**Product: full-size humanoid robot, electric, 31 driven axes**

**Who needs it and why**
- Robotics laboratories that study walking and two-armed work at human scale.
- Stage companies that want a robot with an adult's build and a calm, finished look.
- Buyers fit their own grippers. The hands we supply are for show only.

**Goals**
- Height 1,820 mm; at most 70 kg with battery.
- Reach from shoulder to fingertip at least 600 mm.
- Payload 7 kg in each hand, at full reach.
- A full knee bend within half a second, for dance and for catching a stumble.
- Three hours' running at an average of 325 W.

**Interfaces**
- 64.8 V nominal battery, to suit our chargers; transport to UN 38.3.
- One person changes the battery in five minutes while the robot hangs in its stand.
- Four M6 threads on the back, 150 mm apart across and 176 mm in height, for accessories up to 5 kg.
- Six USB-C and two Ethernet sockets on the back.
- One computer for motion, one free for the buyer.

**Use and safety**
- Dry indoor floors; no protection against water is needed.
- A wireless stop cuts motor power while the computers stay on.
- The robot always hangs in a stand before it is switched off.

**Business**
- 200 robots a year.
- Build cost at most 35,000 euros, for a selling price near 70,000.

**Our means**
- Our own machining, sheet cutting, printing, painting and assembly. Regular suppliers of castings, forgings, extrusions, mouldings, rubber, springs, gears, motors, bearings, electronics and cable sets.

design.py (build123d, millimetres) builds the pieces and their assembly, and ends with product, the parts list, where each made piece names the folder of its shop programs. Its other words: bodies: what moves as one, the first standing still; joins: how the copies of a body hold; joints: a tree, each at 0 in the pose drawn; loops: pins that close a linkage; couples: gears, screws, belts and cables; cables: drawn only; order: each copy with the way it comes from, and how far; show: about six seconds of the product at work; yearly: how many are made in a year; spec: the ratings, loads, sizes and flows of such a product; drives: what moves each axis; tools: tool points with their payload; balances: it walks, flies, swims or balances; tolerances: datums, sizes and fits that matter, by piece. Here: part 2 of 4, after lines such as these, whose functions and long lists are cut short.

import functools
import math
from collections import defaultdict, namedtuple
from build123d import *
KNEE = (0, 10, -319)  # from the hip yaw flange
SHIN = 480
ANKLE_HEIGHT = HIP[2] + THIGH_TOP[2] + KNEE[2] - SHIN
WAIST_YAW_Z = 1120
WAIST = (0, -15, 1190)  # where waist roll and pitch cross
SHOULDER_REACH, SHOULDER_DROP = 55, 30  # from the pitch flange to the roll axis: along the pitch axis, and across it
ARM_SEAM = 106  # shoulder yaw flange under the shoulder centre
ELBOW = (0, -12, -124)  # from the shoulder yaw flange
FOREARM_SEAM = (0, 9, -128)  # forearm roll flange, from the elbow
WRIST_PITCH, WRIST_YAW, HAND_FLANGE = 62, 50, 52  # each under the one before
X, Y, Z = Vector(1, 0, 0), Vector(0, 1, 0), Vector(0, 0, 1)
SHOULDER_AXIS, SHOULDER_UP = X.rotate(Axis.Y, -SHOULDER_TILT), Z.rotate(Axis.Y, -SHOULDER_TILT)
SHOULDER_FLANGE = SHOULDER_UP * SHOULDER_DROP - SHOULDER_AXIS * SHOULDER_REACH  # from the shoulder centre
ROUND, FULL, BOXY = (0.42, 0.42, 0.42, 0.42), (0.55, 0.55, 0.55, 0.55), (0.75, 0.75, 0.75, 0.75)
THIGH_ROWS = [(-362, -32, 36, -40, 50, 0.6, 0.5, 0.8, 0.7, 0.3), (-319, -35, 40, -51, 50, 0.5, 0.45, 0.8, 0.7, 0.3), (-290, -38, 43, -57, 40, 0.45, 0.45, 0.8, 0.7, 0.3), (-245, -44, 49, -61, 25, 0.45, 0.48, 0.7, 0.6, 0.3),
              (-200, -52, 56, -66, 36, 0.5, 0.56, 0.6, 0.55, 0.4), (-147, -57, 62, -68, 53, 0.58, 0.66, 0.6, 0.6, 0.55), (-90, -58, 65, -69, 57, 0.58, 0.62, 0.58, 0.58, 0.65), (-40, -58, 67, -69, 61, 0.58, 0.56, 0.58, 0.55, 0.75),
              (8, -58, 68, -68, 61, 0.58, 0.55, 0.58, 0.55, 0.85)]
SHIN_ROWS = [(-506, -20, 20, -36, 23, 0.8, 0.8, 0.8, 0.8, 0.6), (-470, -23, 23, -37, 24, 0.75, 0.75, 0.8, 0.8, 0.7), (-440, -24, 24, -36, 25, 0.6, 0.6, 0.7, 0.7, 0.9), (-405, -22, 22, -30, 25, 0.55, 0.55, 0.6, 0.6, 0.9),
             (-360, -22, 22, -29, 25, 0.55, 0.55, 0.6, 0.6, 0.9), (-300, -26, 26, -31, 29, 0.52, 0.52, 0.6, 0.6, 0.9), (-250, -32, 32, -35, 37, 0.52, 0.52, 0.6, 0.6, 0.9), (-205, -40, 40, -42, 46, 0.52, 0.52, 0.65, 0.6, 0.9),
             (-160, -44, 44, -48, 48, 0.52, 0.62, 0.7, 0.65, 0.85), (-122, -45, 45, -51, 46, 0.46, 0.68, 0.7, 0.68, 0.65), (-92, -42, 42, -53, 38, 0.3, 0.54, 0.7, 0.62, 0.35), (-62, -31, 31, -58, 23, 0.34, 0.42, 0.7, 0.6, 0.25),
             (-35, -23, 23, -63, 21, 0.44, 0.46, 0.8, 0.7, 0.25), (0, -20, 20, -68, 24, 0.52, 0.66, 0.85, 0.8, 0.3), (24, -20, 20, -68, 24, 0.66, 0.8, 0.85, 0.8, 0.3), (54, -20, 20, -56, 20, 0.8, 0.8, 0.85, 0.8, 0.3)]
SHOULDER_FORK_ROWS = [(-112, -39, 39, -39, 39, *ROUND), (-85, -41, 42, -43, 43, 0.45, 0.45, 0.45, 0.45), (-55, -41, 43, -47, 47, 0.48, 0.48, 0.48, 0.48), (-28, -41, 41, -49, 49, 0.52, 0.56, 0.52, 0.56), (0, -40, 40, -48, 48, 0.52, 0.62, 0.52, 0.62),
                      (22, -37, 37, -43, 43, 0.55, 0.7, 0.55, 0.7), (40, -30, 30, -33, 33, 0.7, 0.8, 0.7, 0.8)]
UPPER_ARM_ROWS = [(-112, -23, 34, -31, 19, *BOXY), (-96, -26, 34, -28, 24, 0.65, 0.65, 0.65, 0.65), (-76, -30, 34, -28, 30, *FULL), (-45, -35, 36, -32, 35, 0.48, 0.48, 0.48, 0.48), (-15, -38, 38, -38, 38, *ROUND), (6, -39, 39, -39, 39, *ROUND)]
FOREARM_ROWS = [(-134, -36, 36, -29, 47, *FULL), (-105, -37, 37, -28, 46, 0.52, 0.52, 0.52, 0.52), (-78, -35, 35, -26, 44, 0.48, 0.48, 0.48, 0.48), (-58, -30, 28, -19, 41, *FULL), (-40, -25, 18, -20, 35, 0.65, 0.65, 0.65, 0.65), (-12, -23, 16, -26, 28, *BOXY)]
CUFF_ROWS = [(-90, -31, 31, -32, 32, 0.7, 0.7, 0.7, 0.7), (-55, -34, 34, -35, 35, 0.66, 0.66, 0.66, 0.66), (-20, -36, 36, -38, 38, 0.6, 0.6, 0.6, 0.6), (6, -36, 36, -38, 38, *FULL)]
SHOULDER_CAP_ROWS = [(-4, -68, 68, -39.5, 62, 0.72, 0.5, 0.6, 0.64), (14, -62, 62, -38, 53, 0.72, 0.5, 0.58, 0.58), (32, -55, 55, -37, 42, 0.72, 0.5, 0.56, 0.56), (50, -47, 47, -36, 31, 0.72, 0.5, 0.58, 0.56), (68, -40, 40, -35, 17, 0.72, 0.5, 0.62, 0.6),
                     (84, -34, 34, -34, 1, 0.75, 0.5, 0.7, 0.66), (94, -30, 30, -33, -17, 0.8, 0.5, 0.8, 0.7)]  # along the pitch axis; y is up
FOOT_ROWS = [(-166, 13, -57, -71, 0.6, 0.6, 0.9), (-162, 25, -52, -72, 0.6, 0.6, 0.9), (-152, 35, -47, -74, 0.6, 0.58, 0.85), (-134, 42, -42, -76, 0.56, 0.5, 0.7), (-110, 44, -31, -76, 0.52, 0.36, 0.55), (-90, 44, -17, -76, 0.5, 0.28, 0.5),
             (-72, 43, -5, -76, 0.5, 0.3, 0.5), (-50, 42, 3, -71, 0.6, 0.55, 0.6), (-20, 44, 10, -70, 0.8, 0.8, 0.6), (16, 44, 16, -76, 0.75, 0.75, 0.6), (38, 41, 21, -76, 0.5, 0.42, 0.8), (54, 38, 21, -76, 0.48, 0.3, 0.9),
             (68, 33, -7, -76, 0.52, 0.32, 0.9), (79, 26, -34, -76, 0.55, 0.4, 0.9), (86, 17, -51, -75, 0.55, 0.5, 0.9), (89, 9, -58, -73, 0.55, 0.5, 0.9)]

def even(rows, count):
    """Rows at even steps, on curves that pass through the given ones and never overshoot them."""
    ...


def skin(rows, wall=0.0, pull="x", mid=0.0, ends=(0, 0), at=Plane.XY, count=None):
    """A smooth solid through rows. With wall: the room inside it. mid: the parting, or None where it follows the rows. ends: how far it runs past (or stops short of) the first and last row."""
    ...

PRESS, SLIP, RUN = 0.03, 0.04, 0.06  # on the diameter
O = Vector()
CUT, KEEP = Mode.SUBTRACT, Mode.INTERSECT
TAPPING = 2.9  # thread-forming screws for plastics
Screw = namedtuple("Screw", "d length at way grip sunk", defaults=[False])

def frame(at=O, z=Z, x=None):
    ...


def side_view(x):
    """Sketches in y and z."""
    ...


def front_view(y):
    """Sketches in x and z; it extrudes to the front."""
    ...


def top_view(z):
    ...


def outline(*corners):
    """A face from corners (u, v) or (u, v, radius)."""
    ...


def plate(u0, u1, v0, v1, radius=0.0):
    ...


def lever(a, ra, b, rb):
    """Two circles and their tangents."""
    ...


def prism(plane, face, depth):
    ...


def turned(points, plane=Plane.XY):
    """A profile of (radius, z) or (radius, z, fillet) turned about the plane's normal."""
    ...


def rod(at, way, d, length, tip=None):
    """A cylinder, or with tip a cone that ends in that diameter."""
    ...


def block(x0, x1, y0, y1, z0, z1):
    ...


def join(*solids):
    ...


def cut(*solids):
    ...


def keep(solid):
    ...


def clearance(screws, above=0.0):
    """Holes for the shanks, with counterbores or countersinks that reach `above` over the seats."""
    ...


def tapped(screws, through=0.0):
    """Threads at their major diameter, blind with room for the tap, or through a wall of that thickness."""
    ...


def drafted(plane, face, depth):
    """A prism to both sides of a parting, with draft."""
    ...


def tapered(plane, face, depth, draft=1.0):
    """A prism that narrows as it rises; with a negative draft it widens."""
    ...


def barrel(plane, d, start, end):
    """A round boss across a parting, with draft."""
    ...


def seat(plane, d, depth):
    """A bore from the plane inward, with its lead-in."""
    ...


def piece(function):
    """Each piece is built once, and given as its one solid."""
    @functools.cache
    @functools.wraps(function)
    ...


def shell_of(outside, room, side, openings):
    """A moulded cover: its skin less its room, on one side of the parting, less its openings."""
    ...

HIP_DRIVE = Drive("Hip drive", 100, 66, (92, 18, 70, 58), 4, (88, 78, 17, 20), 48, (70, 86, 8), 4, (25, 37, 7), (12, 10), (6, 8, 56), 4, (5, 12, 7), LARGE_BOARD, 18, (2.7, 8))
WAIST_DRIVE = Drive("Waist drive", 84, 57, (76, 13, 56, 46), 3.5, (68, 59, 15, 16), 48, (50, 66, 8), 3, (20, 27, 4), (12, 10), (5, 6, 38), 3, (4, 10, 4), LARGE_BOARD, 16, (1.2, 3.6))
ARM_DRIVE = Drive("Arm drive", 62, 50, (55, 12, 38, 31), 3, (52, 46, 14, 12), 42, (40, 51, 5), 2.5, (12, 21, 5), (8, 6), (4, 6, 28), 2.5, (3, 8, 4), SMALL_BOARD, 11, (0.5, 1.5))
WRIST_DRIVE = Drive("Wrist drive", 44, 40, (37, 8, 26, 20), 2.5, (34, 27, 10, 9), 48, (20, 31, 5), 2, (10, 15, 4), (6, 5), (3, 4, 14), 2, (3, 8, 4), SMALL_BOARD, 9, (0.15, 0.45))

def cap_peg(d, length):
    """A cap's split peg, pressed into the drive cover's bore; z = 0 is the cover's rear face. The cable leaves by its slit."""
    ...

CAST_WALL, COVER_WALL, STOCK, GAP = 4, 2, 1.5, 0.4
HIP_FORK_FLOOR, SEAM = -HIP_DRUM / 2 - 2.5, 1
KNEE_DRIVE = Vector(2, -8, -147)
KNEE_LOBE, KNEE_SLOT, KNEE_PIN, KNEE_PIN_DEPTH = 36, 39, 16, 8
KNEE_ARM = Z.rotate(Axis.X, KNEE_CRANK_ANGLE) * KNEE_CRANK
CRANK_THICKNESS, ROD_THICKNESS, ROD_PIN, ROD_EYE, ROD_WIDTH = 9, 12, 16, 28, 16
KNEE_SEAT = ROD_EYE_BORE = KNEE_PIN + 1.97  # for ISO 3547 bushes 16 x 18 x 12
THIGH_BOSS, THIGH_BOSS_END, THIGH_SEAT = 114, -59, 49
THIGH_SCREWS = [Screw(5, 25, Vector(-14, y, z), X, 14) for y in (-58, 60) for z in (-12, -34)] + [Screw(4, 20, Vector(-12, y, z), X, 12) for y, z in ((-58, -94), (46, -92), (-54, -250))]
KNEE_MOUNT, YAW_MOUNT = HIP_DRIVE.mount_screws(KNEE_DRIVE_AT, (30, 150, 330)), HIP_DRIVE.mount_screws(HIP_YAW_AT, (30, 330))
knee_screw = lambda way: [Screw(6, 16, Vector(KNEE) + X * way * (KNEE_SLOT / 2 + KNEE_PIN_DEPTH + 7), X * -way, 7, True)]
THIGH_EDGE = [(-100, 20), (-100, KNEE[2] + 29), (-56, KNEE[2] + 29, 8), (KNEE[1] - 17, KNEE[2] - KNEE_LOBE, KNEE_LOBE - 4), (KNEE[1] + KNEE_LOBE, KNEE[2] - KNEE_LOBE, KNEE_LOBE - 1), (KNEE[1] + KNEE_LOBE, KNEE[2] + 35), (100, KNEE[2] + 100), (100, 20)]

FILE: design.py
@functools.cache
def thigh_casting(way):
    """way: -1 the inner half, 1 the outer one. One core forms its open side."""
    part, axis = -way * STOCK, Vector(0, KNEE_DRIVE.Y, KNEE_DRIVE.Z)
    outside = [skin(THIGH_ROWS, mid=part), Solid.extrude_taper(side_view(part) * plate(45, 68, -46, 8, 5), X * way * 20, 3)]
    filled = [block(-90, 90, -90, 90, -40, 30) - rod(Z * 40, -Z, HIP_DRIVE.outer - 4 * STOCK, 100), block(-90, 90, -90, 90, -400, KNEE[2] + 36)]
    filled += [rod(Vector(-way * 10, s.at.Y, s.at.Z), X * way, 14, 80) for s in THIGH_SCREWS[4:]]
    hollows = [block(*sorted((-way * 10, way * (KNEE_SLOT / 2 - 2))), -90, 90, -400, KNEE[2] + 42)]
    if way < 0:
        outside.append(turned([(0, 30), (THIGH_BOSS / 2 - 1, 30), (THIGH_BOSS / 2 - 2, 50), (THIGH_BOSS / 2 - 4, STOCK - THIGH_BOSS_END), (0, STOCK - THIGH_BOSS_END)], frame(axis, -X)))
        filled += [rod(axis + X * 10, -X, THIGH_BOSS - 1, 80), *(rod(s.at + s.way * 3, -s.way, 17, 30) for s in KNEE_MOUNT)]
        hollows.append(rod(axis + X * 10, -X, HIP_DRIVE.outer - 4, 80, HIP_DRIVE.outer - 7))
    else:
        filled += [block(32, 90, -90, 90, z - 3, z + 3) for z in (-96, -205)]  # ribs
    room = skin(THIGH_ROWS, CAST_WALL, mid=part, ends=(0, 1)).cut(*filled)
    return (outside[0].fuse(*outside[1:]) & block(*sorted((part, way * 100)), -150, 150, -400, 50)).solid(), [*room.solids(), *hollows]


@piece
def make_left_thigh(way):
    outside, cores = thigh_casting(way)
    with BuildPart() as half:
        join(outside)
        for core in cores:
            cut(core)
        keep(prism(side_view(0), outline(*THIGH_EDGE), way * 100))
        cut(block(-100, 100, -100, 100, -SEAM, 20), rod(O, -Z, HIP_DRIVE.outer, THIGH_SEAT))
        cut(prism(side_view(0), outline((-100, -400), (-100, KNEE[2] + 29), (-45, KNEE[2] + 29), (-45, KNEE[2] + 52, 8), (5, KNEE[2] + 52, 8), (5, KNEE[2] + 104, 8), (100, KNEE[2] + 104), (100, -400)), way * KNEE_SLOT / 2))
        cut(rod(Vector(KNEE), X * way, KNEE_PIN, KNEE_SLOT / 2 + KNEE_PIN_DEPTH), *clearance(knee_screw(way), 10), *clearance([s for s in YAW_MOUNT if s.at.X * way > 0], 20))
        if way < 0:
            end = frame((THIGH_BOSS_END, KNEE_DRIVE.Y, KNEE_DRIVE.Z), X)
            cut(rod(end.origin, -X, THIGH_BOSS, 10), seat(end, HIP_DRIVE.outer, 70), *clearance(KNEE_MOUNT, 25), *clearance(THIGH_SCREWS, 60))
        else:
            cut(*tapped(THIGH_SCREWS))
    return half.part


@functools.cache
def knee_cap_moulding():
    """A round cap, raised over the drive's plug; z = 0 is the drive's rear face, y is down the thigh."""
    rim, r = KNEE_DRIVE.X - HIP_DRIVE.length - THIGH_BOSS_END, 53
    dome = lambda wall, top: turned([(0, rim - bool(wall)), (r - wall, rim - bool(wall)), (r - wall - 0.3, 1 - wall, 3 - wall), (r - 9 - wall / 3, top - wall, 8), (0, top - wall)])
    pad = lambda wall: tapered(Plane.XY, lever((0, -9), 13 - wall, (0, -31), 19 - wall), 7 - wall, 20)
    outside = dome(0, 4).fuse(pad(0))
    return outside, dome(1.6, 4).fuse(pad(1.6)).cut(cap_peg(HIP_DRIVE, 8)), block(-90, 90, -90, 90, rim, 40), []


@piece
def make_knee_cap():
    return shell_of(*knee_cap_moulding())


CRANK_PIN_PROFILE = [(0, -1), (ROD_PIN / 2 + 3, -1), (ROD_PIN / 2 + 3, 0.5), (ROD_PIN / 2 - 0.005, 0.5), (ROD_PIN / 2 - 0.005, ROD_THICKNESS + 0.8), (0, ROD_THICKNESS + 0.8)]
CRANK_PIN_SCREW = [Screw(6, 12, Vector(KNEE_ARM.Y, KNEE_ARM.Z, CRANK_THICKNESS + ROD_THICKNESS + 2.4), -Z, 1.6)]


@piece
def make_knee_crank():
    """On the drive's hub, in one piece with its pin; y is up the thigh."""
    pin = (KNEE_ARM.Y, KNEE_ARM.Z)
    with BuildPart() as crank:
        join(prism(Plane.XY, lever((0, 0), HIP_DRIVE.flange / 2 - 1, pin, ROD_EYE / 2), CRANK_THICKNESS), turned(CRANK_PIN_PROFILE, Plane((*pin, CRANK_THICKNESS))))
        cut(*clearance(KNEE_CRANK_SCREWS, 10), *tapped(CRANK_PIN_SCREW), rod(O, Z, 30, CRANK_THICKNESS))
    return crank.part


KNEE_CRANK_SCREWS = [s._replace(sunk=True) for s in HIP_DRIVE.flange_screws(CRANK_THICKNESS - 0.2) if (s.at - Vector(KNEE_ARM.Y, KNEE_ARM.Z, s.at.Z)).length > 14]
KNEE_ROD = Vector(0, KNEE[1] - KNEE_DRIVE.Y, KNEE[2] - KNEE_DRIVE.Z)
KNEE_ROD_OFFSET = KNEE_DRIVE.X + CRANK_THICKNESS + 0.5 + ROD_THICKNESS / 2


@piece
def make_knee_rod():
    """From its lower eye along x."""
    length, t, step = KNEE_ROD.length, ROD_THICKNESS / 2, KNEE_ROD_OFFSET
    with BuildPart() as bar:
        with BuildSketch(top_view(-t)):
            add(lever((0, 0), ROD_WIDTH / 2, (length, 0), ROD_WIDTH / 2))
            with Locations((0, 0), (length, 0)):
                Circle(ROD_EYE / 2)
            fillet([v for v in vertices() if 3 < v.X < length - 3 and abs(abs(v.Y) - ROD_WIDTH / 2) < 0.01], 20)
        extrude(amount=step + 2 * t)
        keep(prism(front_view(20), outline((-16, -t), (68, -t, 20), (98, step - t, 12), (length + 16, step - t), (length + 16, step + t), (95, step + t, 20), (65, t, 12), (-16, t)), 40))
        cut(*(rod((x, 0, -10), Z, ROD_EYE_BORE, 40) for x in (0, length)))
    return bar.part


KNEE_PIN_PROFILE = [(0, -12.9), (KNEE_PIN / 2 - 0.5, -12.9), (KNEE_PIN / 2 - 0.005, -12.4), (KNEE_PIN / 2 - 0.005, -0.95), (11, -0.95), (11, 0), (KNEE_PIN / 2 - 0.01, 0), (KNEE_PIN / 2 - 0.01, KNEE_PIN_DEPTH - 0.7), (KNEE_PIN / 2 - 0.5, KNEE_PIN_DEPTH - 0.2), (0, KNEE_PIN_DEPTH - 0.2)]


@piece
def make_knee_pin():
    with BuildPart() as pin:
        join(turned(KNEE_PIN_PROFILE))
        cut(*tapped([Screw(6, 16, Z * (KNEE_PIN_DEPTH + 7), -Z, 7)]))
    return pin.part


def headed_pin_profile(d, free, pressed):
    """Under its head it carries a bearing; its end is pressed in."""
    return [(0, 2), (d / 2 + 1.6, 2), (d / 2 + 2, 1.6), (d / 2 + 2, 0), (d / 2 + 0.01, 0), (d / 2 + 0.01, 0.4 - free - pressed), (d / 2 - 0.4, -free - pressed), (0, -free - pressed)]


@piece
def make_headed_pin(d, free, pressed):
    with BuildPart() as pin:
        join(turned(headed_pin_profile(d, free, pressed)))
    return pin.part


# ---------------------------------------------------------------- shin, ankle and foot
CALF_DRIVE = Vector(7, -6, -122)
CALF_DRIVE_AT = Plane(CALF_DRIVE, x_dir=Y, z_dir=X)
CALF_BOSS, CALF_WIDTH, CALF_WINDOW, CALF_LID = 70, 88, 58, 65
CALF_MOUNT = ARM_DRIVE.mount_screws(CALF_DRIVE_AT, (30, 330))
ANKLE_ROLL_AT = Plane((0, -26, 0), x_dir=Z, z_dir=-Y)
ANKLE_TONGUES = (-26, 15, 21)  # the front tongue's inner face; the rear tongue's faces
ANKLE_LID = (22, -33.2)  # across; its floor
SHIN_TOP = [(-90, -520), (-90, 12), (-66, 23, 8), (-40, 24, 10), (KNEE_ARM.Y - 13, KNEE_ARM.Z + 15, 11), (KNEE_ARM.Y + 14, KNEE_ARM.Z + 15, 13), (21, 6, 14), (21, -30), (90, -60), (90, -520)]
KNEE_ROD_SLOT, CALF_SEAT = [(-16, -64), (-32, 14)], 46  # the slot's floors, and where each begins
SHIN_FLATS = [(-90, 70), (-90, 36), (-22, -41, 38), (2, -49, 20), (34, -80), (90, -80), (90, 70)]
SHIELD_EDGE, SHIELD_PEGS = [(-120, 21.5), (-64, 15), (-57, 0, 20), (-44, -35, 40), (-38, -68, 12), (-52, -98), (-120, -105)], [Vector(0, -56, -2), Vector(0, -52, -30)]
CALF_CROWN = 47.6  # a flat for the sprue
CALF_SEAM, ROD_SLOT = -345, 13  # the slot is twice as wide
CALF_COVER_EDGE = [(70, -81.5), (30, -84, 6), (30, -168, 20), (6, -250, 30), (6, CALF_SEAM, 5), (70, CALF_SEAM - 4)]
CALF_SCREWS = [Screw(3, 10, Vector(way * x, y + 3.5, z), -Y, 3.5) for x, y, z in ((30, 30, -163), (20.5, 6, -290)) for way in (-1, 1)]
ANKLE_CRANK, HEEL_LEVER, HEEL_ANGLE, BALL, BALL_WIDTH = 38, 44, 11.5, 14, 12
HEEL = Y.rotate(Axis.X, HEEL_ANGLE) * HEEL_LEVER
ANKLE_CRANK_THICKNESS, ANKLE_ROD_PLATE, ANKLE_ROD_EYE = 6, 8, 6.35
ANKLE_CRANK_PIN = CALF_DRIVE + Y.rotate(Axis.X, HEEL_ANGLE + 3) * ANKLE_CRANK + X * (ANKLE_CRANK_THICKNESS + BALL_WIDTH / 2)
ANKLE_ROD = ANKLE_CRANK_PIN - HEEL + Z * SHIN
ANKLE_SCREWS = WRIST_DRIVE.flange_screws(4, Plane(ANKLE_ROLL_AT.origin - Z * SHIN, x_dir=Z, z_dir=-Y))


@functools.cache
def shin_casting():
    axis = frame((0, CALF_DRIVE.Y, CALF_DRIVE.Z), X)
    outside = skin(SHIN_ROWS).fuse(barrel(axis, CALF_BOSS + 1, -CALF_WIDTH / 2 - STOCK, CALF_WIDTH / 2 + STOCK)).solid()
    filled = [block(-50, 50, -90, 90, -40, 90), block(-50, 50, -90, 90, -520, 44 - SHIN), rod(axis.origin - X * 3, -X, CALF_BOSS - 1, 50), *(prism(front_view(s.at.Y - s.grip + 3), lever((s.at.X, s.at.Z), 4.5, (s.at.X * 2, s.at.Z), 4.5), 14.5) for s in CALF_SCREWS)]
    filled += [prism(side_view(way * (KNEE_SLOT / 2 - 1 - CAST_WALL)), outline(*((y, z - CAST_WALL - 1, *r) for y, z, *r in SHIN_FLATS)), way * 40) for way in (-1, 1)]  # the wall under the knee's flats
    room = skin(SHIN_ROWS, CAST_WALL).cut(*filled).solid()
    return outside, [room, drafted(side_view(0), outline(*CALF_COVER_EDGE), 50), barrel(axis, CALF_WINDOW - 2, -62, 62)]


@piece
def make_left_shin():
    outside, cores = shin_casting()
    ankle, axis = Z * -SHIN, Vector(0, CALF_DRIVE.Y, CALF_DRIVE.Z)
    with BuildPart() as shin:
        join(outside)
        for core in cores:
            cut(core)
        keep(prism(side_view(-60), outline(*SHIN_TOP), 120))
        cut(*(prism(side_view(way * (KNEE_SLOT / 2 - 1)), outline(*SHIN_FLATS), way * 40) for way in (-1, 1)))
        cut(*(prism(front_view(y), plate(-7, 7, z, 70, 6), -100) for y, z in KNEE_ROD_SLOT))
        cut(*(seat(frame(X * way * (KNEE_SLOT / 2 - 1), X * -way), KNEE_SEAT, KNEE_SLOT / 2 - 1) for way in (-1, 1)), rod(KNEE_ARM - X * 30, X, ROD_PIN - 0.02, 60))
        cut(*(rod(axis + X * way * CALF_WIDTH / 2, X * way, CALF_BOSS + 8, 10) for way in (-1, 1)))
        cut(seat(frame(axis - X * CALF_WIDTH / 2, X), ARM_DRIVE.outer, CALF_SEAT), rod(axis + X * 25, X, CALF_WINDOW, 30), rod(axis + X * (CALF_WIDTH / 2 - 1.5), X, CALF_LID, 5), *clearance(CALF_MOUNT, 20), *tapped(CALF_SCREWS))
        cut(*(prism(front_view(s.at.Y - s.grip), lever((s.at.X, s.at.Z), 6, (s.at.X * 2, s.at.Z), 6), -10) for s in CALF_SCREWS))
        cut(prism(side_view(-40), outline((ANKLE_TONGUES[0], -540), (ANKLE_TONGUES[0], 32 - SHIN, 6), (ANKLE_TONGUES[1], 32 - SHIN, 6), (ANKLE_TONGUES[1], -540)), 80))
        cut(prism(side_view(-40), outline((ANKLE_TONGUES[2], -540), (60, -540), (60, 50 - SHIN), (ANKLE_TONGUES[2], 50 - SHIN)), 80), prism(front_view(8), plate(-ROD_SLOT, ROD_SLOT, 40 - SHIN, CALF_SEAM + 20, 6), -40))
        for y, depth, r in ((-20, 30, 15), (10, -30, 9.5)):  # the tongues' outlines
            cut(prism(front_view(y), outline((-40, 36 - SHIN), (-r, 36 - SHIN, 7), (-r, -r - SHIN, r - 0.01), (r, -r - SHIN, r - 0.01), (r, 36 - SHIN, 7), (40, 36 - SHIN), (40, -540), (-40, -540)), depth))
        cut(*clearance(ANKLE_SCREWS, 10), rod(ankle + Y * ANKLE_LID[1], -Y, ANKLE_LID[0], 10), rod(ankle, Y, WRIST_DRIVE.pivot + 2, 40), rod(ankle + Vector(-10, 6, 0), Z, 6, 50))
        cut(*(turned([(0, -20), (2, -20), (2, 1), (0, 1.7)], frame(peg, Y)) for peg in SHIELD_PEGS))
    return shin.part


@functools.cache
def knee_shield_moulding():
    """A faceted guard on the knee's nose."""
    rows = [r for r in SHIN_ROWS if -130 < r[0] < 30]
    pegs = [turned([(0, -25), (2.2, -25), (1.98, -2), (1.6, -1.5), (0, -1.5)], frame(peg, Y)) for peg in SHIELD_PEGS]
    side = prism(side_view(-80), outline(*SHIELD_EDGE), 160).fuse(*(block(-4, 4, -66, peg.Y, peg.Z - 4, peg.Z + 4) for peg in SHIELD_PEGS))
    return skin([(*r[:-1], 0.12) for r in rows], -2.5), skin(rows, -0.6, ends=(1, 1)).cut(*pegs), side, []


@piece
def make_knee_shield():
    return shell_of(*knee_shield_moulding())


@functools.cache
def calf_cover_moulding():
    """The outside, the room, the cavity's side of the parting, and the openings."""
    edge = [(y + GAP, z + GAP * ((z <= CALF_SEAM) - (z > -90)), *r) for y, z, *r in CALF_COVER_EDGE]
    pads = [tapered(frame(s.at - Y * s.grip, Y, X * s.at.X), lever((0, 0), 4.4, (14, 0), 0.6), 30, -1) for s in CALF_SCREWS]
    holes = [turned([(0, -30), (3.7, -30), (3.1, 0), (1.7, 0), (1.7, 5), (0, 5)], frame(s.at, s.way)) for s in CALF_SCREWS]
    side = drafted(side_view(0), outline(*edge), 50).fuse(*pads)
    return skin(SHIN_ROWS) & block(-60, 60, -90, CALF_CROWN, -400, 0), skin(SHIN_ROWS, COVER_WALL, ends=(1, 1)).cut(*pads), side, [*holes, tapered(frame(O, Y, -X), plate(-ROD_SLOT, ROD_SLOT, -450, -322, 6), 60, -3)]


@piece
def make_calf_cover():
    outside, room, side, openings = calf_cover_moulding()
    with BuildPart() as cover:
        join(outside)
        cut(room)
        keep(side)
        cut(*openings)
    return cover.part


@piece
def make_calf_cap():
    """The inner one; z = 0 is the drive's rear face."""
    rim = CALF_DRIVE.X - ARM_DRIVE.length + CALF_WIDTH / 2
    with BuildPart() as cap:
        join(turned([(0, 5.4), (29, 5.4), (33, rim + 1.2), (33, rim), (30, rim), (27.5, 4.2), (0, 4.2)]), cap_peg(ARM_DRIVE, 5))
    return cap.part


@piece
def make_ankle_crank():
    pin = ((ANKLE_CRANK_PIN - CALF_DRIVE).Y, (ANKLE_CRANK_PIN - CALF_DRIVE).Z)
    with BuildPart() as crank:
        join(prism(Plane.XY, lever((0, 0), 20, pin, 7), ANKLE_CRANK_THICKNESS))
        cut(*clearance(ANKLE_CRANK_SCREWS, 5), rod(Vector(*pin), Z, 6, ANKLE_CRANK_THICKNESS), rod(O, Z, 10, ANKLE_CRANK_THICKNESS))
    return crank.part


ANKLE_CRANK_SCREWS = [s._replace(sunk=True) for s in ARM_DRIVE.flange_screws(ANKLE_CRANK_THICKNESS - 0.2)]


@piece
def make_ankle_rod():
    """The left one, from the heel along x, clear of the ankle and then bowed forward to run inside the slim shin. Between its ends it is thicker, toward the leg's inner side."""
    length, bow, kick, w = ANKLE_ROD.length, 24, 7, 5.5
    t, low = ANKLE_ROD_EYE / 2, ANKLE_ROD_EYE / 2 - ANKLE_ROD_PLATE
    with BuildPart() as bar:
        with BuildSketch(top_view(-ANKLE_ROD_PLATE)):
            add(outline((0, -w), (13, -w, 10), (34, -kick - w, 60), (84, -kick - w, 60), (128, bow - w, 40), (205, bow - w, 200), (length - 30, -w, 60), (length, -w),
                        (length, w), (length - 29, w, 60), (206, bow + w, 200), (124.5, bow + w, 50), (80.5, w - kick, 50), (35, w - kick, 60), (14, w, 10), (0, w)))
            with Locations((0, 0), (length, 0)):
                Circle(BALL / 2 + 1.8)
            fillet([v for v in vertices() if abs(abs(v.Y) - w) < 0.01 and min(abs(v.X), abs(v.X - length)) < BALL / 2 + 2], 8)
            with Locations((0, 0), (length, 0)):
                Circle(BALL / 2, mode=CUT)
        extrude(amount=2 * ANKLE_ROD_PLATE)
        keep(prism(front_view(60), outline((-20, -t), (40, -t, 20), (50, low, 20), (length - 70, low, 20), (length - 60, -t, 20), (length + 20, -t), (length + 20, t), (-20, t)), 120))
    return bar.part


@piece
def make_ball_joint(ring):
    with BuildPart() as joint:
        if ring:
            Cylinder(BALL / 2 + 0.01, 5)
            Sphere(5.53, mode=CUT)
        else:
            Sphere(5.5)
            Cylinder(3.8, BALL_WIDTH)
            Cylinder(3, BALL_WIDTH, mode=CUT)
    return joint.part


ANKLE_RING, TRUNNION, CHEEK = 52, 12, (27.5, 38)  # the cheeks' faces
CROSS, HEEL_POST = (-24, 10), 22
FOOT_PLATE = (-66, -57)
ANKLE_PIN, ANKLE_PIVOT = (6, BALL_WIDTH, ANKLE_CRANK_THICKNESS - 0.5), 7


@piece
def make_ankle_cross():
    r = ANKLE_RING / 2
    with BuildPart() as cross:
        side = [(11, -r, r - 0.5), (CHEEK[0] - 0.1, -9), (CHEEK[0] - 0.1, 9), (11, r, r - 0.5)]
        join(prism(front_view(CROSS[1]), outline(*side, *((-x, -z, *rest) for x, z, *rest in side)), CROSS[1] - CROSS[0]))
        join(rod(X * (0.5 - CHEEK[1]), X, TRUNNION - RUN, 2 * CHEEK[1] - 1))
        cut(seat(front_view(CROSS[1]), WRIST_DRIVE.outer, 40), *clearance(WRIST_DRIVE.mount_screws(ANKLE_ROLL_AT), 4))
    return cross.part


CHEEK_SCREWS = [Screw(5, 16, Vector(way * sum(CHEEK) / 2, y, FOOT_PLATE[0] + 0.3), Z, FOOT_PLATE[1] - FOOT_PLATE[0] - 0.3, True) for way in (-1, 1) for y in (-9, 9)]
HEEL_SCREWS = [s._replace(at=Vector(0, y, s.at.Z)) for s, y in zip(CHEEK_SCREWS, (50, 64))]
SHOE_SCREWS = [Screw(TAPPING, 13, Vector(way * x, y, FOOT_PLATE[0] + 4), Z, FOOT_PLATE[1] - FOOT_PLATE[0] - 4) for way in (-1, 1) for x, y in ((27, -112), (24, 48))]
ANKLE_CAP, ANKLE_CAP_THICKNESS = ((0, 0), 14, (0, -16), 15.5), 4
ANKLE_CAP_SCREW = [Screw(3, 10, Vector(CHEEK[1] - CHEEK[0] + ANKLE_CAP_THICKNESS - 0.2, 0, -13), -X, ANKLE_CAP_THICKNESS - 0.2, True)]


@piece
def make_ankle_cheek():
    """It stands inside the shoe; its inner face is x = 0."""
    t, r = CHEEK[1] - CHEEK[0], ANKLE_CAP[1] - 1
    with BuildPart() as cheek:
        join(prism(side_view(0), outline((-17, FOOT_PLATE[1]), (17, FOOT_PLATE[1]), (r - 0.7, r, r - 0.1), (0.7 - r, r, r - 0.1)), t))
        cut(rod(O, X, TRUNNION + 2, t), *tapped([s._replace(at=s.at - X * CHEEK[0]) for s in CHEEK_SCREWS[2:]]), *tapped(ANKLE_CAP_SCREW, t))
    return cheek.part


@piece
def make_ankle_cap():
    """The oval plate in the shoe's side, in the cheek's frame."""
    with BuildPart() as cap:
        with BuildSketch(side_view(CHEEK[1] - CHEEK[0])):
            add(lever(*ANKLE_CAP))
        extrude(amount=ANKLE_CAP_THICKNESS, taper=2)
        fillet(cap.faces().sort_by(Axis.X)[-1].edges(), 2.5)
        cut(*clearance(ANKLE_CAP_SCREW, 2))
    return cap.part


@piece
def make_heel_post():
    with BuildPart() as post:
        join(prism(side_view(-HEEL_POST / 2), outline((44, FOOT_PLATE[1]), (70, FOOT_PLATE[1]), (70, -40, 10), (HEEL.Y + 7, HEEL.Z + 7, 7), (HEEL.Y - 7, HEEL.Z + 7, 6.5), (HEEL.Y - 7, HEEL.Z - 12, 10), (44, -25, 10)), HEEL_POST))
        cut(prism(front_view(100), plate(-BALL_WIDTH / 2 - 0.05, BALL_WIDTH / 2 + 0.05, HEEL.Z - 14, 40), 100), rod(HEEL - X * 20, X, 5.98, 40), *tapped(HEEL_SCREWS))
    return post.part


FOOT_EDGE = [(-33, -148, 24), (33, -148, 24), (38, -100, 100), (36.5, -50, 100), (39, -18, 30), (39, 18, 30), (27, 75, 18), (-27, 75, 18), (-39, 18, 30), (-39, -18, 30), (-36.5, -50, 100), (-38, -100, 100)]


@piece
def make_foot_plate():
    with BuildPart() as sole_plate:
        join(prism(top_view(FOOT_PLATE[0]), outline(*FOOT_EDGE), FOOT_PLATE[1] - FOOT_PLATE[0]))
        cut(*(prism(top_view(FOOT_PLATE[1]), plate(-21, 21, *span, 8), -5) for span in ((-138, -85), (-78, -24), (-17, 36))))
        cut(*clearance(CHEEK_SCREWS + HEEL_SCREWS + SHOE_SCREWS, 6))
    return sole_plate.part


def foot_skin(rows, level, wall=0.0, ends=(0, 0)):
    """rows: y, half width, height over or under the level, and the section's shares."""
    return skin([(-y, -w, w, -high, high, *shares[:2], *shares) for y, w, high, *shares in rows[::-1]], wall, "y", 0, ends, Plane(Z * level, x_dir=X, z_dir=-Y), 36)


@piece
def make_sole():
    """With its toe spring and arch."""
    with BuildPart() as sole:
        join(foot_skin([(y, w + 0.5, FOOT_PLATE[0] + 0.8 - low, 0.88, 0.45) for y, w, _, low, *_ in FOOT_ROWS], FOOT_PLATE[0] + 0.5))
        keep(block(-60, 60, -180, 100, -ANKLE_HEIGHT, FOOT_PLATE[0]))
    return sole.part


SHOE_WALL, SHOE_NOTCH = 2, ANKLE_CAP[3] + 0.6
INSTEP = [(-33, -146, 24), (33, -146, 24), (34, -110, 60), (27, -60), (-27, -60), (-34, -110, 60)]  # a raised panel
SHOE_OPENING = [(-86, 40), (-80, -6), (-66, -13, 20), (-40, -15, 40), (-SHOE_NOTCH - 0.8, -12, 3), (-SHOE_NOTCH, ANKLE_CAP[2][1] - SHOE_NOTCH, SHOE_NOTCH - 0.1), (SHOE_NOTCH, ANKLE_CAP[2][1] - SHOE_NOTCH, SHOE_NOTCH - 0.1),
                (SHOE_NOTCH + 0.8, -11, 3), (32, -7, 20), (48, 1, 8), (53, 13, 3), (58, 13.5), (62, 40)]


@functools.cache
def shoe_moulding():
    level = FOOT_PLATE[0] - 0.5
    rows = [(y, w, top - level, *shares) for y, w, top, _, *shares in FOOT_ROWS]
    posts = [turned([(1.2, 0), (2.6, 0), (3.25, 70), (0, 70), (0, 11), (1.1, 11)], Plane(s.at + s.way * s.grip)) for s in SHOE_SCREWS]
    instep = foot_skin(rows, level, -1) & tapered(top_view(level), outline(*INSTEP), 80, 2)
    return foot_skin(rows, level).fuse(instep), foot_skin(rows, level, SHOE_WALL, (-SHOE_WALL, -SHOE_WALL)).cut(*posts), block(-80, 80, -200, 130, FOOT_PLATE[0], 60), [prism(side_view(-60), outline(*SHOE_OPENING), 120)]


@piece
def make_shoe():
    return shell_of(*shoe_moulding())


# ---------------------------------------------------------------- shoulder and arm
SHOULDER_RING, SHOULDER_SLOT, YOKE_PAD = 70, 54, 6
SHOULDER_ROLL_AT = Plane((0, -SHOULDER_SLOT / 2, 0), x_dir=SHOULDER_UP, z_dir=-Y)
YOKE_PAD_AT = Plane(SHOULDER_FLANGE, x_dir=SHOULDER_UP, z_dir=SHOULDER_AXIS)
YOKE_SCREWS = WAIST_DRIVE.flange_screws(YOKE_PAD, YOKE_PAD_AT)
YOKE_TOP = 62  # a level flat, over the roll axis
YOKE_WINDOW = [(YOKE_PAD - SHOULDER_REACH, 2, 3), (-20, 2), (-10, 24), (-17, 37, 8), (-41, 57, 3), (YOKE_PAD - SHOULDER_REACH, 57, 3)]
YOKE_ACCESS = [(9, 84) if s.at.dot(SHOULDER_UP) > SHOULDER_DROP else (5, 40) for s in YOKE_SCREWS]
YOKE_MOUNT = ARM_DRIVE.mount_screws(SHOULDER_ROLL_AT, (150, 210, 330))
SHOULDER_CAP_SCREWS = [Screw(3, 12, Vector(-64, y, YOKE_TOP + 6.6), -Z, 6.6, True) for y in (-17, 17)]
SHOULDER_CAP_AT = Plane(SHOULDER_FLANGE, x_dir=Y, z_dir=SHOULDER_AXIS)
FORK_CHEEK, FORK_FLOOR, FORK_LID, FORK_LID_FLOOR, SHOULDER_PIVOT = 35, -55, 39, 40.5, 10
SHOULDER_YAW_AT = Plane((0, 0, -ARM_SEAM), x_dir=Y, z_dir=-Z)
FORK_CABLE_WAY = (Vector(0, 26.8, FORK_FLOOR + 2), Z)
SHOULDER_FORK_SCREWS = ARM_DRIVE.flange_screws(9, SHOULDER_ROLL_AT)


@piece
def make_shoulder_yoke():
    """Sketched along the pitch axis and across it."""
    d, r, half, pad = ARM_DRIVE, SHOULDER_RING / 2, SHOULDER_SLOT / 2 - 1, -SHOULDER_REACH
    face = Plane((0, half, 0), x_dir=SHOULDER_AXIS, z_dir=-Y)
    flat = lambda along: (along, (YOKE_TOP - along * SHOULDER_AXIS.Z) / SHOULDER_UP.Z)
    with BuildPart() as yoke:
        with BuildSketch(face):
            Circle(r)
            add(outline((pad, -2, 3), (-r + 2, -11.5), (0, 0), (15, 31.5), (*flat(pad + 14), 3), (*flat(pad), 2)))
            fillet(vertices().sort_by_distance((2 - r, -11.5))[0], 8)
        extrude(amount=2 * half)
        cut(seat(face, d.outer, 2 * half), prism(face, outline(*YOKE_WINDOW), 2 * half))
        cut(*clearance(YOKE_SCREWS), rod(SHOULDER_FLANGE, SHOULDER_AXIS, 16, YOKE_PAD), *clearance(YOKE_MOUNT, 4), *tapped(SHOULDER_CAP_SCREWS))
        cut(*(rod(s.at + SHOULDER_AXIS * 90, -SHOULDER_AXIS, d, depth) for s, (d, depth) in zip(YOKE_SCREWS, YOKE_ACCESS)))  # a straight driver reaches the flange screws
    return yoke.part


@functools.cache
def shoulder_cap_moulding():
    """It closes on the torso and covers the yoke; its sides are hollowed where the fork swings. z is the pitch axis, y is up."""
    local, half = SHOULDER_CAP_AT.to_local_coords, SHOULDER_SLOT / 2 - 0.3

    def hollows(wall, past):
        r = FORK_CHEEK + 2 + 1.1 * wall
        swing = local(prism(front_view(90), outline((-r - 33, -90), (90, -90), (90, 90), (61 - r, 90 + wall / 2), (-r, 19 + wall / 2, 70)), 180))
        sides = [prism(front_view(90), outline((way * (half + past), -10), (way * 100, -10), (way * 100, 110), (way * (half + past - 1.2), 110)), 180) for way in (-1, 1)]
        return [swing & side for side in sides]

    under = lambda past: prism(side_view(-half - 3), outline((-60, -8), (-33 - past, -8), (-27 - past, 110), (-60, 110)), 2 * half + 6)
    past_yoke = prism(side_view(-60), outline((48, 12), (90, 12), (90, 120), (-50, 120), (-50, 80), (4, 71)), 120).cut(local(rod(Y * -70, Y, SHOULDER_RING + 2, 140)))
    ribs = [tapered(Plane.XY, plate(s.at.Y + x - 0.9, s.at.Y + x + 0.9, 20, 70), 50, -0.6) & local(block(s.at.X - 5.5, 0, -40, 40, YOKE_TOP, 90)) for s in SHOULDER_CAP_SCREWS for x in (-3, 3)]
    ribs += [local(block(s.at.X - 5, 0, s.at.Y - 3, s.at.Y + 3, s.at.Z - 2.4, 90)) for s in SHOULDER_CAP_SCREWS]
    outside = skin(SHOULDER_CAP_ROWS, pull="y", mid=None)
    room = skin(SHOULDER_CAP_ROWS, COVER_WALL, pull="y", mid=None, ends=(1, -COVER_WALL)).cut(*hollows(COVER_WALL, 1), under(0.3), *ribs).cut(*(h & past_yoke for h in hollows(COVER_WALL - 0.2, -1.8)))
    return outside, room, block(-120, 120, -120, 120, SHOULDER_CAP_ROWS[0][0], 140), [*hollows(0, 0), under(0)]

@piece
def make_shoulder_cap():
    with BuildPart() as cap:
        join(shell_of(*shoulder_cap_moulding()))
        cut(*map(SHOULDER_CAP_AT.to_local_coords, clearance(SHOULDER_CAP_SCREWS, 5)))
    return cap.part


SHOULDER_PANEL = (-8, -5)
SHOULDER_PANEL_EDGE = [(-47, 0, 100), (-36, -47, 12), (0, -61, 80), (36, -56, 30), (55, -39, 20), (59.5, 0, 150), (55, 41, 20), (32, 59, 40), (-2, 69, 70), (-35, 56, 14)]


@piece
def make_shoulder_panel():
    """It closes the torso's side round the pitch drive; x is up."""
    r = WAIST_DRIVE.outer / 2 + 0.1
    with BuildPart() as panel:
        join(prism(Plane.XY, outline(*SHOULDER_PANEL_EDGE), SHOULDER_PANEL[1] - SHOULDER_PANEL[0]))
        cut(rod(O, Z, 2 * r, 5))
    return panel.part


@functools.cache
def shoulder_fork_casting():
    bore = ARM_DRIVE.outer / 2 - STOCK
    slot = drafted(side_view(0), plate(3.5 - SHOULDER_SLOT / 2, SHOULDER_SLOT / 2 - 3.5, FORK_FLOOR + 3.5, 70, 5), 55)
    return skin(SHOULDER_FORK_ROWS), [slot, turned([(0, -135), (bore, -135), (bore, FORK_FLOOR), (21, FORK_FLOOR + 0.5), (20, -45), (0, -45)])]


@piece
def make_shoulder_fork():
    outside, cores = shoulder_fork_casting()
    with BuildPart() as fork:
        join(outside)
        cut(prism(side_view(-60), plate(-SHOULDER_SLOT / 2, SHOULDER_SLOT / 2, FORK_FLOOR, 70), 120))
        keep(prism(front_view(60), outline((-50, SEAM - ARM_SEAM), (50, SEAM - ARM_SEAM), (50, -66), (FORK_CHEEK, -15, 100), (FORK_CHEEK, FORK_CHEEK, FORK_CHEEK - 0.1), (-FORK_CHEEK, FORK_CHEEK, FORK_CHEEK - 0.1), (-FORK_CHEEK, -22, 60), (-29, -44, 20), (-50, -85)), 120))
        cut(seat(frame(Z * (SEAM - ARM_SEAM)), ARM_DRIVE.outer, ARM_SEAM + FORK_FLOOR + 1), *clearance(ARM_DRIVE.mount_screws(SHOULDER_YAW_AT, (30, 330)), 12))
        cut(*(rod(Y * way * FORK_LID_FLOOR, Y * way, FORK_LID, 10) for way in (-1, 1)), *clearance(SHOULDER_FORK_SCREWS, 10), rod(O, Y, ARM_DRIVE.pivot + 2, 50))
        cut(prism(front_view(FORK_LID_FLOOR + 1), plate(-3, 3, -19, -8, 2.9), 17.5), rod(FORK_CABLE_WAY[0] - Z * 3, Z, 8, 43))  # cable way
    return fork.part


@piece
def make_shoulder_lid():
    """It lies flush in the fork's cheek."""
    r = FORK_LID / 2 + 0.04
    with BuildPart() as lid:
        join(turned([(0, 0), (r - 0.4, 0), (r, 0.5), (r, 12), (0, 12)], frame(Y * FORK_LID_FLOOR, Y)))
        keep(skin(SHOULDER_FORK_ROWS))
        cut(rod(Y * FORK_LID_FLOOR, Y, FORK_LID - 4, 4, FORK_LID - 22))
    return lid.part


ELBOW_DRUM, ELBOW_CHEEK, ELBOW_LID = 71, (18, 36), 64
ELBOW_AT = Plane((ELBOW_CHEEK[0], 0, 0), x_dir=Y, z_dir=X)  # on the forearm
ARM_FLANGE, CABLE_HOLE = 7, 14
ELBOW_CABLE_WAY = (Vector(ELBOW) + Vector(36, 0, 13), Vector(-3, 1, 4))
UPPER_ARM_SCREWS = ARM_DRIVE.flange_screws(ARM_FLANGE, Plane(O, x_dir=Y, z_dir=-Z)), ARM_DRIVE.flange_screws(9, Plane(Vector(ELBOW) + X * ELBOW_CHEEK[0], x_dir=Y, z_dir=X))
ELBOW_SWING = [(-60, -170), (-60, -62), (-20, -62, 6), (-11, -86, 8), (10, -87, 30), (60, -79), (60, -170)]


@functools.cache
def upper_arm_casting():
    drum = turned([(0, ELBOW_CHEEK[0] - STOCK), (ELBOW_DRUM / 2, ELBOW_CHEEK[0] - STOCK), (ELBOW_DRUM / 2 - 0.7, ELBOW_CHEEK[1] + STOCK), (0, ELBOW_CHEEK[1] + STOCK)], frame(Vector(ELBOW), X))
    room = skin(UPPER_ARM_ROWS, CAST_WALL - 0.5, ends=(1, 0)).cut(block(-50, 50, -50, 50, -ARM_FLANGE, 20), block(ELBOW_CHEEK[0] + 1, 50, -50, 50, -130, -78)).solid()
    print_ = turned([(0, -30), (ELBOW_DRUM / 2 - 0.5, -30), (ELBOW_DRUM / 2 + 0.6, 0), (ELBOW_DRUM / 2 + 0.02, ELBOW_CHEEK[0] - STOCK), (0, ELBOW_CHEEK[0] - STOCK)], frame(Vector(ELBOW), X))
    return skin(UPPER_ARM_ROWS).fuse(drum).solid(), [room, print_]


@piece
def make_left_upper_arm():
    outside, cores = upper_arm_casting()
    with BuildPart() as arm:
        join(outside)
        cut(cores[0], block(-50, 50, -50, 50, 0, 20), prism(side_view(ELBOW_CHEEK[0]), outline(*ELBOW_SWING), -60))
        cut(rod(Vector(ELBOW) + X * ELBOW_CHEEK[1], X, ELBOW_DRUM + 10, 10), rod(Vector(ELBOW) + X * (ELBOW_CHEEK[1] - 3), X, ELBOW_LID, 10))
        cut(*clearance(UPPER_ARM_SCREWS[0]), *clearance(UPPER_ARM_SCREWS[1], 10), rod(Z, -Z, CABLE_HOLE, 12))
        cut(rod(Vector(ELBOW), X, CABLE_HOLE, 40), rod(*ELBOW_CABLE_WAY, 6, 50))
    return arm.part


FOREARM_ROLL_AT = Plane(FOREARM_SEAM, x_dir=Y, z_dir=-Z)
FOREARM_CABLE_WAY = (Vector(-30, 6, -38), Vector(4, 0, -3))
FOREARM_RING = (-24, ELBOW_CHEEK[0] - 1)


@functools.cache
def forearm_casting():
    axis = frame(O, X)
    ring = barrel(axis, ELBOW_DRUM + 0.6, FOREARM_RING[0] - STOCK, FOREARM_RING[1] + STOCK)
    bore, end = ARM_DRIVE.outer / 2 - STOCK, FOREARM_SEAM[2] + ARM_DRIVE.length + 2
    room = turned([(0, -150), (bore, -150), (bore, end), (bore - 9, end + 14), (11, -42), (10, -20), (0, -20)], Plane((0, FOREARM_SEAM[1], 0)))
    return skin(FOREARM_ROWS).fuse(ring).solid(), [room, barrel(axis, 2 * bore, -36, 30)]


@piece
def make_left_forearm():
    outside, cores = forearm_casting()
    with BuildPart() as arm:
        join(outside)
        cut(cores[0], block(-50, 50, -50, 60, -150, FOREARM_SEAM[2] + SEAM), seat(frame(Vector(FOREARM_SEAM) + Z * SEAM), ARM_DRIVE.outer, ARM_DRIVE.length - 1))
        cut(rod(X * FOREARM_RING[1], X, ELBOW_DRUM + 5, 30), rod(X * FOREARM_RING[0], -X, ELBOW_DRUM + 5, 30), seat(frame(X * FOREARM_RING[0], X), ARM_DRIVE.outer, 50))
        cut(*clearance(ARM_DRIVE.mount_screws(ELBOW_AT, (30, 150)), 8), *clearance(ARM_DRIVE.mount_screws(FOREARM_ROLL_AT, (30, 330)), 10), rod(*FOREARM_CABLE_WAY, 6, 36))
    return arm.part


@piece
def make_drum_cap(d, across, skirt):
    """It closes a drive's rear end; z = 0 is the rear face."""
    r, inside = across / 2, d.outer / 2 + 0.5
    with BuildPart() as cap:
        join(turned([(0, 6), (r - 5, 6), (r, 2.5), (r, -skirt), (inside, -skirt), (inside, 2), (inside - 3, 4.5), (0, 4.5)]), cap_peg(d, 5))
        join(prism(top_view(5), outline((0, -8, 6), (r * 0.45, r * 0.5, 6), (0, r - 4, 6), (-r * 0.45, r * 0.5, 6)), 2.2))
        cut(block(-3, 3, inside - 3, r + 1, -skirt, 3.5))  # the cable's notch
    return cap.part


WRIST_SLOT, WRIST_RING, WRIST_NOTCH, CUFF_POCKET, DOWEL_SEAT = 43, 52, 54, -40, 2.48
WRIST_PITCH_AT = Plane((0, WRIST_SLOT / 2, 0), x_dir=X, z_dir=Y)  # on the wrist block
WRIST_YAW_AT = Plane((-WRIST_SLOT / 2, 0, -WRIST_YAW), x_dir=Y, z_dir=-X)
CUFF_SCREWS = UPPER_ARM_SCREWS[0], WRIST_DRIVE.flange_screws(6, Plane(WRIST_PITCH_AT.origin - Z * WRIST_PITCH, x_dir=X, z_dir=Y))
CUFF_EDGE = [(-50, 20), (-50, -WRIST_NOTCH), (-24, -WRIST_NOTCH, 7), (-19, -85, 16), (19, -85, 16), (24, -WRIST_NOTCH, 7), (50, -WRIST_NOTCH), (50, 20)]
CUFF_LID, CUFF_DOWELS = (23, 31.5), WRIST_DRIVE.flange_dowels(Plane(WRIST_PITCH_AT.origin - Z * WRIST_PITCH, x_dir=X, z_dir=Y))  # the lids: across, and their floor


@functools.cache
def cuff_casting():
    pads = [block(-50, 50, *sorted((way * (WRIST_SLOT / 2 - STOCK), way * 50)), -120, -42) for way in (-1, 1)]
    room = skin(CUFF_ROWS, CAST_WALL, ends=(1, 0)).cut(block(-50, 50, -50, 50, -ARM_FLANGE, 20), *pads).solid()
    return skin(CUFF_ROWS), [room, drafted(side_view(0), plate(3 - WRIST_SLOT / 2, WRIST_SLOT / 2 - 3, -112, -WRIST_NOTCH - 3, 4), 48)]


@piece
def make_cuff():
    outside, cores = cuff_casting()
    with BuildPart() as cuff:
        join(outside)
        cut(cores[0], block(-50, 50, -50, 50, 0, 20))
        keep(prism(front_view(50), outline(*CUFF_EDGE), 100))
        cut(prism(top_view(CUFF_POCKET), plate(-29.5, 29.5, -WRIST_SLOT / 2, WRIST_SLOT / 2, 7), -60), *clearance(CUFF_SCREWS[0]), rod(Z, -Z, CABLE_HOLE, 12))
        cut(*clearance(CUFF_SCREWS[1], 12), rod(Z * -WRIST_PITCH, -Y, WRIST_DRIVE.pivot + 2, 50), *(rod(p.origin, p.z_dir, DOWEL_SEAT, 20) for p in CUFF_DOWELS))
        cut(*(rod(Y * way * CUFF_LID[1] - Z * WRIST_PITCH, Y * way, CUFF_LID[0], 10) for way in (-1, 1)))
    return cuff.part


@piece
def make_wrist_block():
    """Two crossed rings, one for each wrist drive."""
    d, r, half = WRIST_DRIVE, WRIST_RING / 2, WRIST_SLOT / 2 - 1.5
    with BuildPart() as wrist:
        join(prism(front_view(half), outline((-r, r, r - 0.01), (r, r, r - 0.01), (r, -9, 16), (half, -19, 8), (half, -30), (-half, -30), (-half, -19, 8), (-r, -9, 16)), 2 * half))
        join(prism(side_view(-half), outline((-r, -WRIST_YAW - r, r - 0.01), (r, -WRIST_YAW - r, r - 0.01), (r, 9 - WRIST_YAW, 16), (half, 19 - WRIST_YAW, 8), (half, -25), (-half, -25), (-half, 19 - WRIST_YAW, 8), (-r, 9 - WRIST_YAW, 16)), 2 * half))
        cut(seat(front_view(half), d.outer, 50), seat(frame(Vector(-half, 0, -WRIST_YAW), X), d.outer, 50))
        cut(*clearance(WRIST_MOUNTS[0] + WRIST_MOUNTS[1], 5), *(prism(front_view(5.5 - half), plate(*notch), 15) for notch in WRIST_NOTCHES))
    return wrist.part


WRIST_MOUNTS = WRIST_DRIVE.mount_screws(WRIST_PITCH_AT, (210, 330)), WRIST_DRIVE.mount_screws(WRIST_YAW_AT, (30, 150))
WRIST_NOTCHES = [(-3, 3, 0, 40), (15, 40, -38, -10, 3)]  # for the cable
WRIST_CHEEK, WRIST_FLOOR, WRIST_PIVOT = 7.5, -30, 10
WRIST_EDGE = [(-30, 31, 29), (30, 31, 29), (29, -18, 70), (18, -HAND_FLANGE, 6), (-18, -HAND_FLANGE, 6), (-29, -18, 70)]
WRIST_LID_EDGE, WRIST_LID = [(-31, 35, 29), (31, 35, 29), (29.5, -18, 70), (19.5, -48, 8), (-19.5, -48, 8), (-29.5, -18, 70)], 4.4
WRIST_FORK_DOWELS = WRIST_DRIVE.flange_dowels(Plane(X * -WRIST_SLOT / 2, x_dir=Y, z_dir=-X))
WRIST_FORK_SCREWS = WRIST_DRIVE.flange_screws(4, Plane(X * -WRIST_SLOT / 2, x_dir=Y, z_dir=-X))
HAND_SCREWS = [Screw(3, 12, Vector(x, y, 7 - HAND_FLANGE), -Z, 7) for x in (-8, 8) for y in (-9, 9)]
wrist_lid_screw = lambda way: [Screw(3, 10, Vector(way * (WRIST_SLOT / 2 + WRIST_CHEEK + WRIST_LID - 0.2), y, -38), X * -way, WRIST_LID - 0.2, True) for y in (-13, 13)]


@piece
def make_wrist_fork():
    outer = WRIST_SLOT / 2 + WRIST_CHEEK
    with BuildPart() as fork:
        join(prism(side_view(-outer), outline(*WRIST_EDGE), 2 * outer))
        keep(prism(front_view(40), outline((-outer, 40), (-outer, -HAND_FLANGE, 8), (outer, -HAND_FLANGE, 8), (outer, 40)), 80))
        cut(prism(front_view(40), plate(-WRIST_SLOT / 2, WRIST_SLOT / 2, WRIST_FLOOR, 45, 4), 80), *clearance(HAND_SCREWS, 20), *clearance(WRIST_FORK_SCREWS, 5))
        cut(rod(O, X, WRIST_DRIVE.pivot + 2, 40), *tapped(wrist_lid_screw(1) + wrist_lid_screw(-1)), *(rod(p.origin, p.z_dir, DOWEL_SEAT, 20) for p in WRIST_FORK_DOWELS))
    return fork.part


def wrist_lid_room():
    return tapered(side_view(WRIST_SLOT / 2 + WRIST_CHEEK - 1), lever((0, 4), 26, (0, -9), 24), 3.2, 3)


@piece
def make_wrist_lid():
    """A rounded shield on each cheek of the fork."""
    with BuildPart() as lid:
        with BuildSketch(side_view(WRIST_SLOT / 2 + WRIST_CHEEK)):
            add(outline(*WRIST_LID_EDGE))
        extrude(amount=WRIST_LID, taper=2)
        fillet(lid.faces().sort_by(Axis.X)[-1].edges(), WRIST_LID - 0.4)
        cut(wrist_lid_room(), *clearance(wrist_lid_screw(1), 2))
    return lid.part


# The hand, from its flange; the palm faces -x. Palm: z, half thickness, y of its edges
PALM_ROWS = [(-88, 2, -27, 24), (-85, 6.5, -35, 33), (-78, 9.5, -38, 37), (-66, 11, -39, 39), (-50, 12.5, -38, 39), (-34, 15, -34, 34), (-20, 16.5, -27, 27), (-11, 16.5, -21, 21), (-5, 17, -19, 19)]
HAND_CORE, HAND_STEM = (35, 5), (17, 52)  # across and long
HAND_TURN = 25  # the palm is turned to the front
# y of the knuckle, spread, length, thickness
FINGERS = [(-28, -8, 90, 15), (-9, -2, 98, 15.5), (10, 4, 94, 15), (28, 10, 78, 14)]
KNUCKLES, FINGER_CURL = -70, 125  # where the fingers begin, and the radius of their curl
# Along a digit: share of its length, share of its thickness. It swells between the creases of its joints.
FINGER = [(0, 1), (0.08, 1.06), (0.16, 1.08), (0.24, 1), (0.32, 0.98), (0.4, 1), (0.45, 0.97), (0.49, 0.87), (0.53, 0.93), (0.6, 0.93), (0.68, 0.9), (0.72, 0.87), (0.755, 0.79), (0.79, 0.85), (0.85, 0.85), (0.91, 0.8), (0.955, 0.68), (0.985, 0.45), (1, 0.15)]
THUMB = [(0, 0.8), (0.07, 0.95), (0.14, 1), (0.19, 0.98), (0.225, 0.86), (0.26, 0.9), (0.295, 0.76), (0.33, 0.8), (0.365, 0.65), (0.4, 0.67), (0.46, 0.58), (0.55, 0.57), (0.63, 0.56), (0.68, 0.48), (0.73, 0.53), (0.82, 0.52), (0.9, 0.47), (0.955, 0.39), (0.985, 0.26), (1, 0.09)]
THUMB_ROOT, THUMB_LIFT, THUMB_SIZE = Vector(0, -19, -33), 45, (96, 29)  # it rises from the palm's plane; its length and thickness


def digit(place, swell, length, thickness):
    """place: the frame at a share of its length."""
    return Solid.make_loft([Wire.make_circle(radius, place(along / length)) for along, radius in even([(along * length, share * thickness / 2) for along, share in swell], 56)])


def finger(y, spread, length, thickness):
    def place(along):
        turn, aside = along * length / FINGER_CURL, math.tan(math.radians(spread))
        way = Vector(-math.sin(turn), aside, -math.cos(turn))
        return Plane((FINGER_CURL * (math.cos(turn) - 1), y + along * length * aside, KNUCKLES - FINGER_CURL * math.sin(turn)), x_dir=Y.cross(way), z_dir=way)
    return digit(place, FINGER, length, thickness)


def hand_outside():
    way = Vector(0, -1, -0.22).normalized().rotate(Axis.Z, -THUMB_LIFT)
    palm = skin([(z, -t, t, y0, y1, *FULL) for z, t, y0, y1 in PALM_ROWS], count=22)
    return palm.fuse(*(finger(*sizes) for sizes in FINGERS), digit(lambda along: Plane(THUMB_ROOT + way * along * THUMB_SIZE[0], x_dir=Z.cross(way), z_dir=way), THUMB, *THUMB_SIZE))


def hand_socket(more=0.0):
    return rod(Z * more, -Z, HAND_STEM[0] + 0.05, HAND_STEM[1] + more + 0.5)


@piece
def make_left_hand():
    with BuildPart() as hand:
        join(hand_outside())
        cut(hand_socket())
    return hand.part


HAND_CORE_PROFILE = [(0, 0), (HAND_CORE[0] / 2 - 0.5, 0), (HAND_CORE[0] / 2, -0.5), (HAND_CORE[0] / 2, -HAND_CORE[1]), (HAND_STEM[0] / 2, -HAND_CORE[1]), (HAND_STEM[0] / 2, 1 - HAND_STEM[1]), (HAND_STEM[0] / 2 - 1, -HAND_STEM[1]), (0, -HAND_STEM[1])]
HAND_THREADS = [s._replace(at=s.at + Z * HAND_FLANGE) for s in HAND_SCREWS]


@piece
def make_hand_core():
    """The flange and stem that the hand is bonded on."""
    with BuildPart() as core:
        join(turned(HAND_CORE_PROFILE))
        cut(*tapped(HAND_THREADS, HAND_CORE[1]))
    return core.part


# ---------------------------------------------------------------- waist, from the point where its axes cross
COLUMN_FOOT, COLUMN_TOP = WAIST_YAW_Z - WAIST[2], WAIST_YAW_Z - WAIST[2] + 12
WAIST_RING, WAIST_SLOT, WAIST_CHEEK, WAIST_BACK = 92, 70, (10, 62), (47.5, 56)  # cheek: thickness, height
WAIST_ROLL_AT = Plane((0, WAIST_BACK[1], 0), x_dir=X, z_dir=-Y)
WAIST_PITCH_AT = Plane((WAIST_SLOT / 2, 0, 0), x_dir=Y, z_dir=X)
ROLL_RING = (WAIST_BACK[1] + 2, WAIST_BACK[1] + 50)
COLUMN_SCREWS = WAIST_DRIVE.flange_screws(3.5, Plane(Z * COLUMN_FOOT, x_dir=Y, z_dir=Z))
COLUMN, COLUMN_ARM = 58, 38  # across
ROLL_RING_SCREWS = [Screw(6, 20, Vector(x, y, COLUMN_FOOT + 0.3), Z, COLUMN_TOP - COLUMN_FOOT - 0.3, True) for x in (-11, 11) for y in (ROLL_RING[0] + 6, ROLL_RING[0] + 30)]
ROLL_RING_DOWELS, DOWEL_SLIP = [Vector(x, ROLL_RING[0] + 18, COLUMN_TOP) for x in (-12, 12)], 6.03
WAIST_FORK_SCREWS = WAIST_DRIVE.flange_screws(3.3, WAIST_ROLL_AT), WAIST_DRIVE.flange_screws(3.3, WAIST_PITCH_AT)
FLOOR, BAY = (69, 75), 49  # the torso's floor plate; half the room between its upright plates
DRUM_SCREWS = [Screw(5, 16, Vector(x, y, FLOOR[1] - 0.3), -Z, FLOOR[1] - FLOOR[0] - 0.3, True) for x in (-24, 24) for y in (-24, 8)]
WAIST_LID, WAIST_CORNER, WAIST_PIVOT = 54, 12, 20


@piece
def make_waist_column():
    """A flat round plate with an arm back to the roll drive; the legs' cables enter by its groove."""
    with BuildPart() as column:
        with BuildSketch(top_view(COLUMN_FOOT)):
            Circle(COLUMN / 2)
            add(outline((-COLUMN_ARM / 2, 0), (COLUMN_ARM / 2, 0), (COLUMN_ARM / 2, ROLL_RING[0] + 40, 9), (-COLUMN_ARM / 2, ROLL_RING[0] + 40, 9)))
            fillet([v for v in vertices() if 10 < v.Y < 30], 20)
        extrude(amount=COLUMN_TOP - COLUMN_FOOT)
        cut(*clearance(COLUMN_SCREWS, 12), *clearance(ROLL_RING_SCREWS, 1), rod(Z * COLUMN_FOOT, Z, 22, 15), block(-40, 40, -3.5, 3.5, COLUMN_TOP - 6, 0))
        cut(*(rod(p, -Z, DOWEL_SLIP, 15) for p in ROLL_RING_DOWELS))
    return column.part


def ring_on_foot(r, half, foot):
    """A ring's outline with a flat foot under it."""
    return outline((-r, r, r - 0.01), (r, r, r - 0.01), (r, -r * 0.36, r), (half, foot), (-half, foot), (-r, -r * 0.36, r))


@piece
def make_waist_roll_ring():
    with BuildPart() as ring:
        join(prism(front_view(ROLL_RING[1]), ring_on_foot(WAIST_RING / 2, COLUMN_ARM / 2, COLUMN_TOP), ROLL_RING[1] - ROLL_RING[0]))
        cut(seat(front_view(ROLL_RING[1]), WAIST_DRIVE.outer, 60), *clearance(WAIST_DRIVE.mount_screws(WAIST_ROLL_AT), 8), *tapped(ROLL_RING_SCREWS))
        cut(*(turned([(0, 0), (2.99, 0), (2.99, 10), (0, 11.1)], Plane(p)) for p in ROLL_RING_DOWELS))
    return ring.part


@piece
def make_waist_fork():
    half, r = WAIST_SLOT / 2, WAIST_CHEEK[1] / 2
    outer = half + WAIST_CHEEK[0]
    with BuildPart() as fork:
        join(prism(side_view(-outer), outline((-r, -r, WAIST_CORNER), (WAIST_BACK[1], -r), (WAIST_BACK[1], r), (-r, r, WAIST_CORNER)), 2 * outer))
        cut(prism(top_view(-40), plate(-half, half, -50, WAIST_BACK[0], 4), 80), *clearance(WAIST_FORK_SCREWS[0] + WAIST_FORK_SCREWS[1], 9))
        cut(*(prism(side_view(way * (outer - 1.6)), plate(*[-WAIST_LID / 2, WAIST_LID / 2] * 2, WAIST_CORNER - 3), way * 5) for way in (-1, 1)), rod(O, -X, WAIST_DRIVE.pivot + 2, 50), rod(O, Y, WAIST_DRIVE.tube[0], 60))
    return fork.part
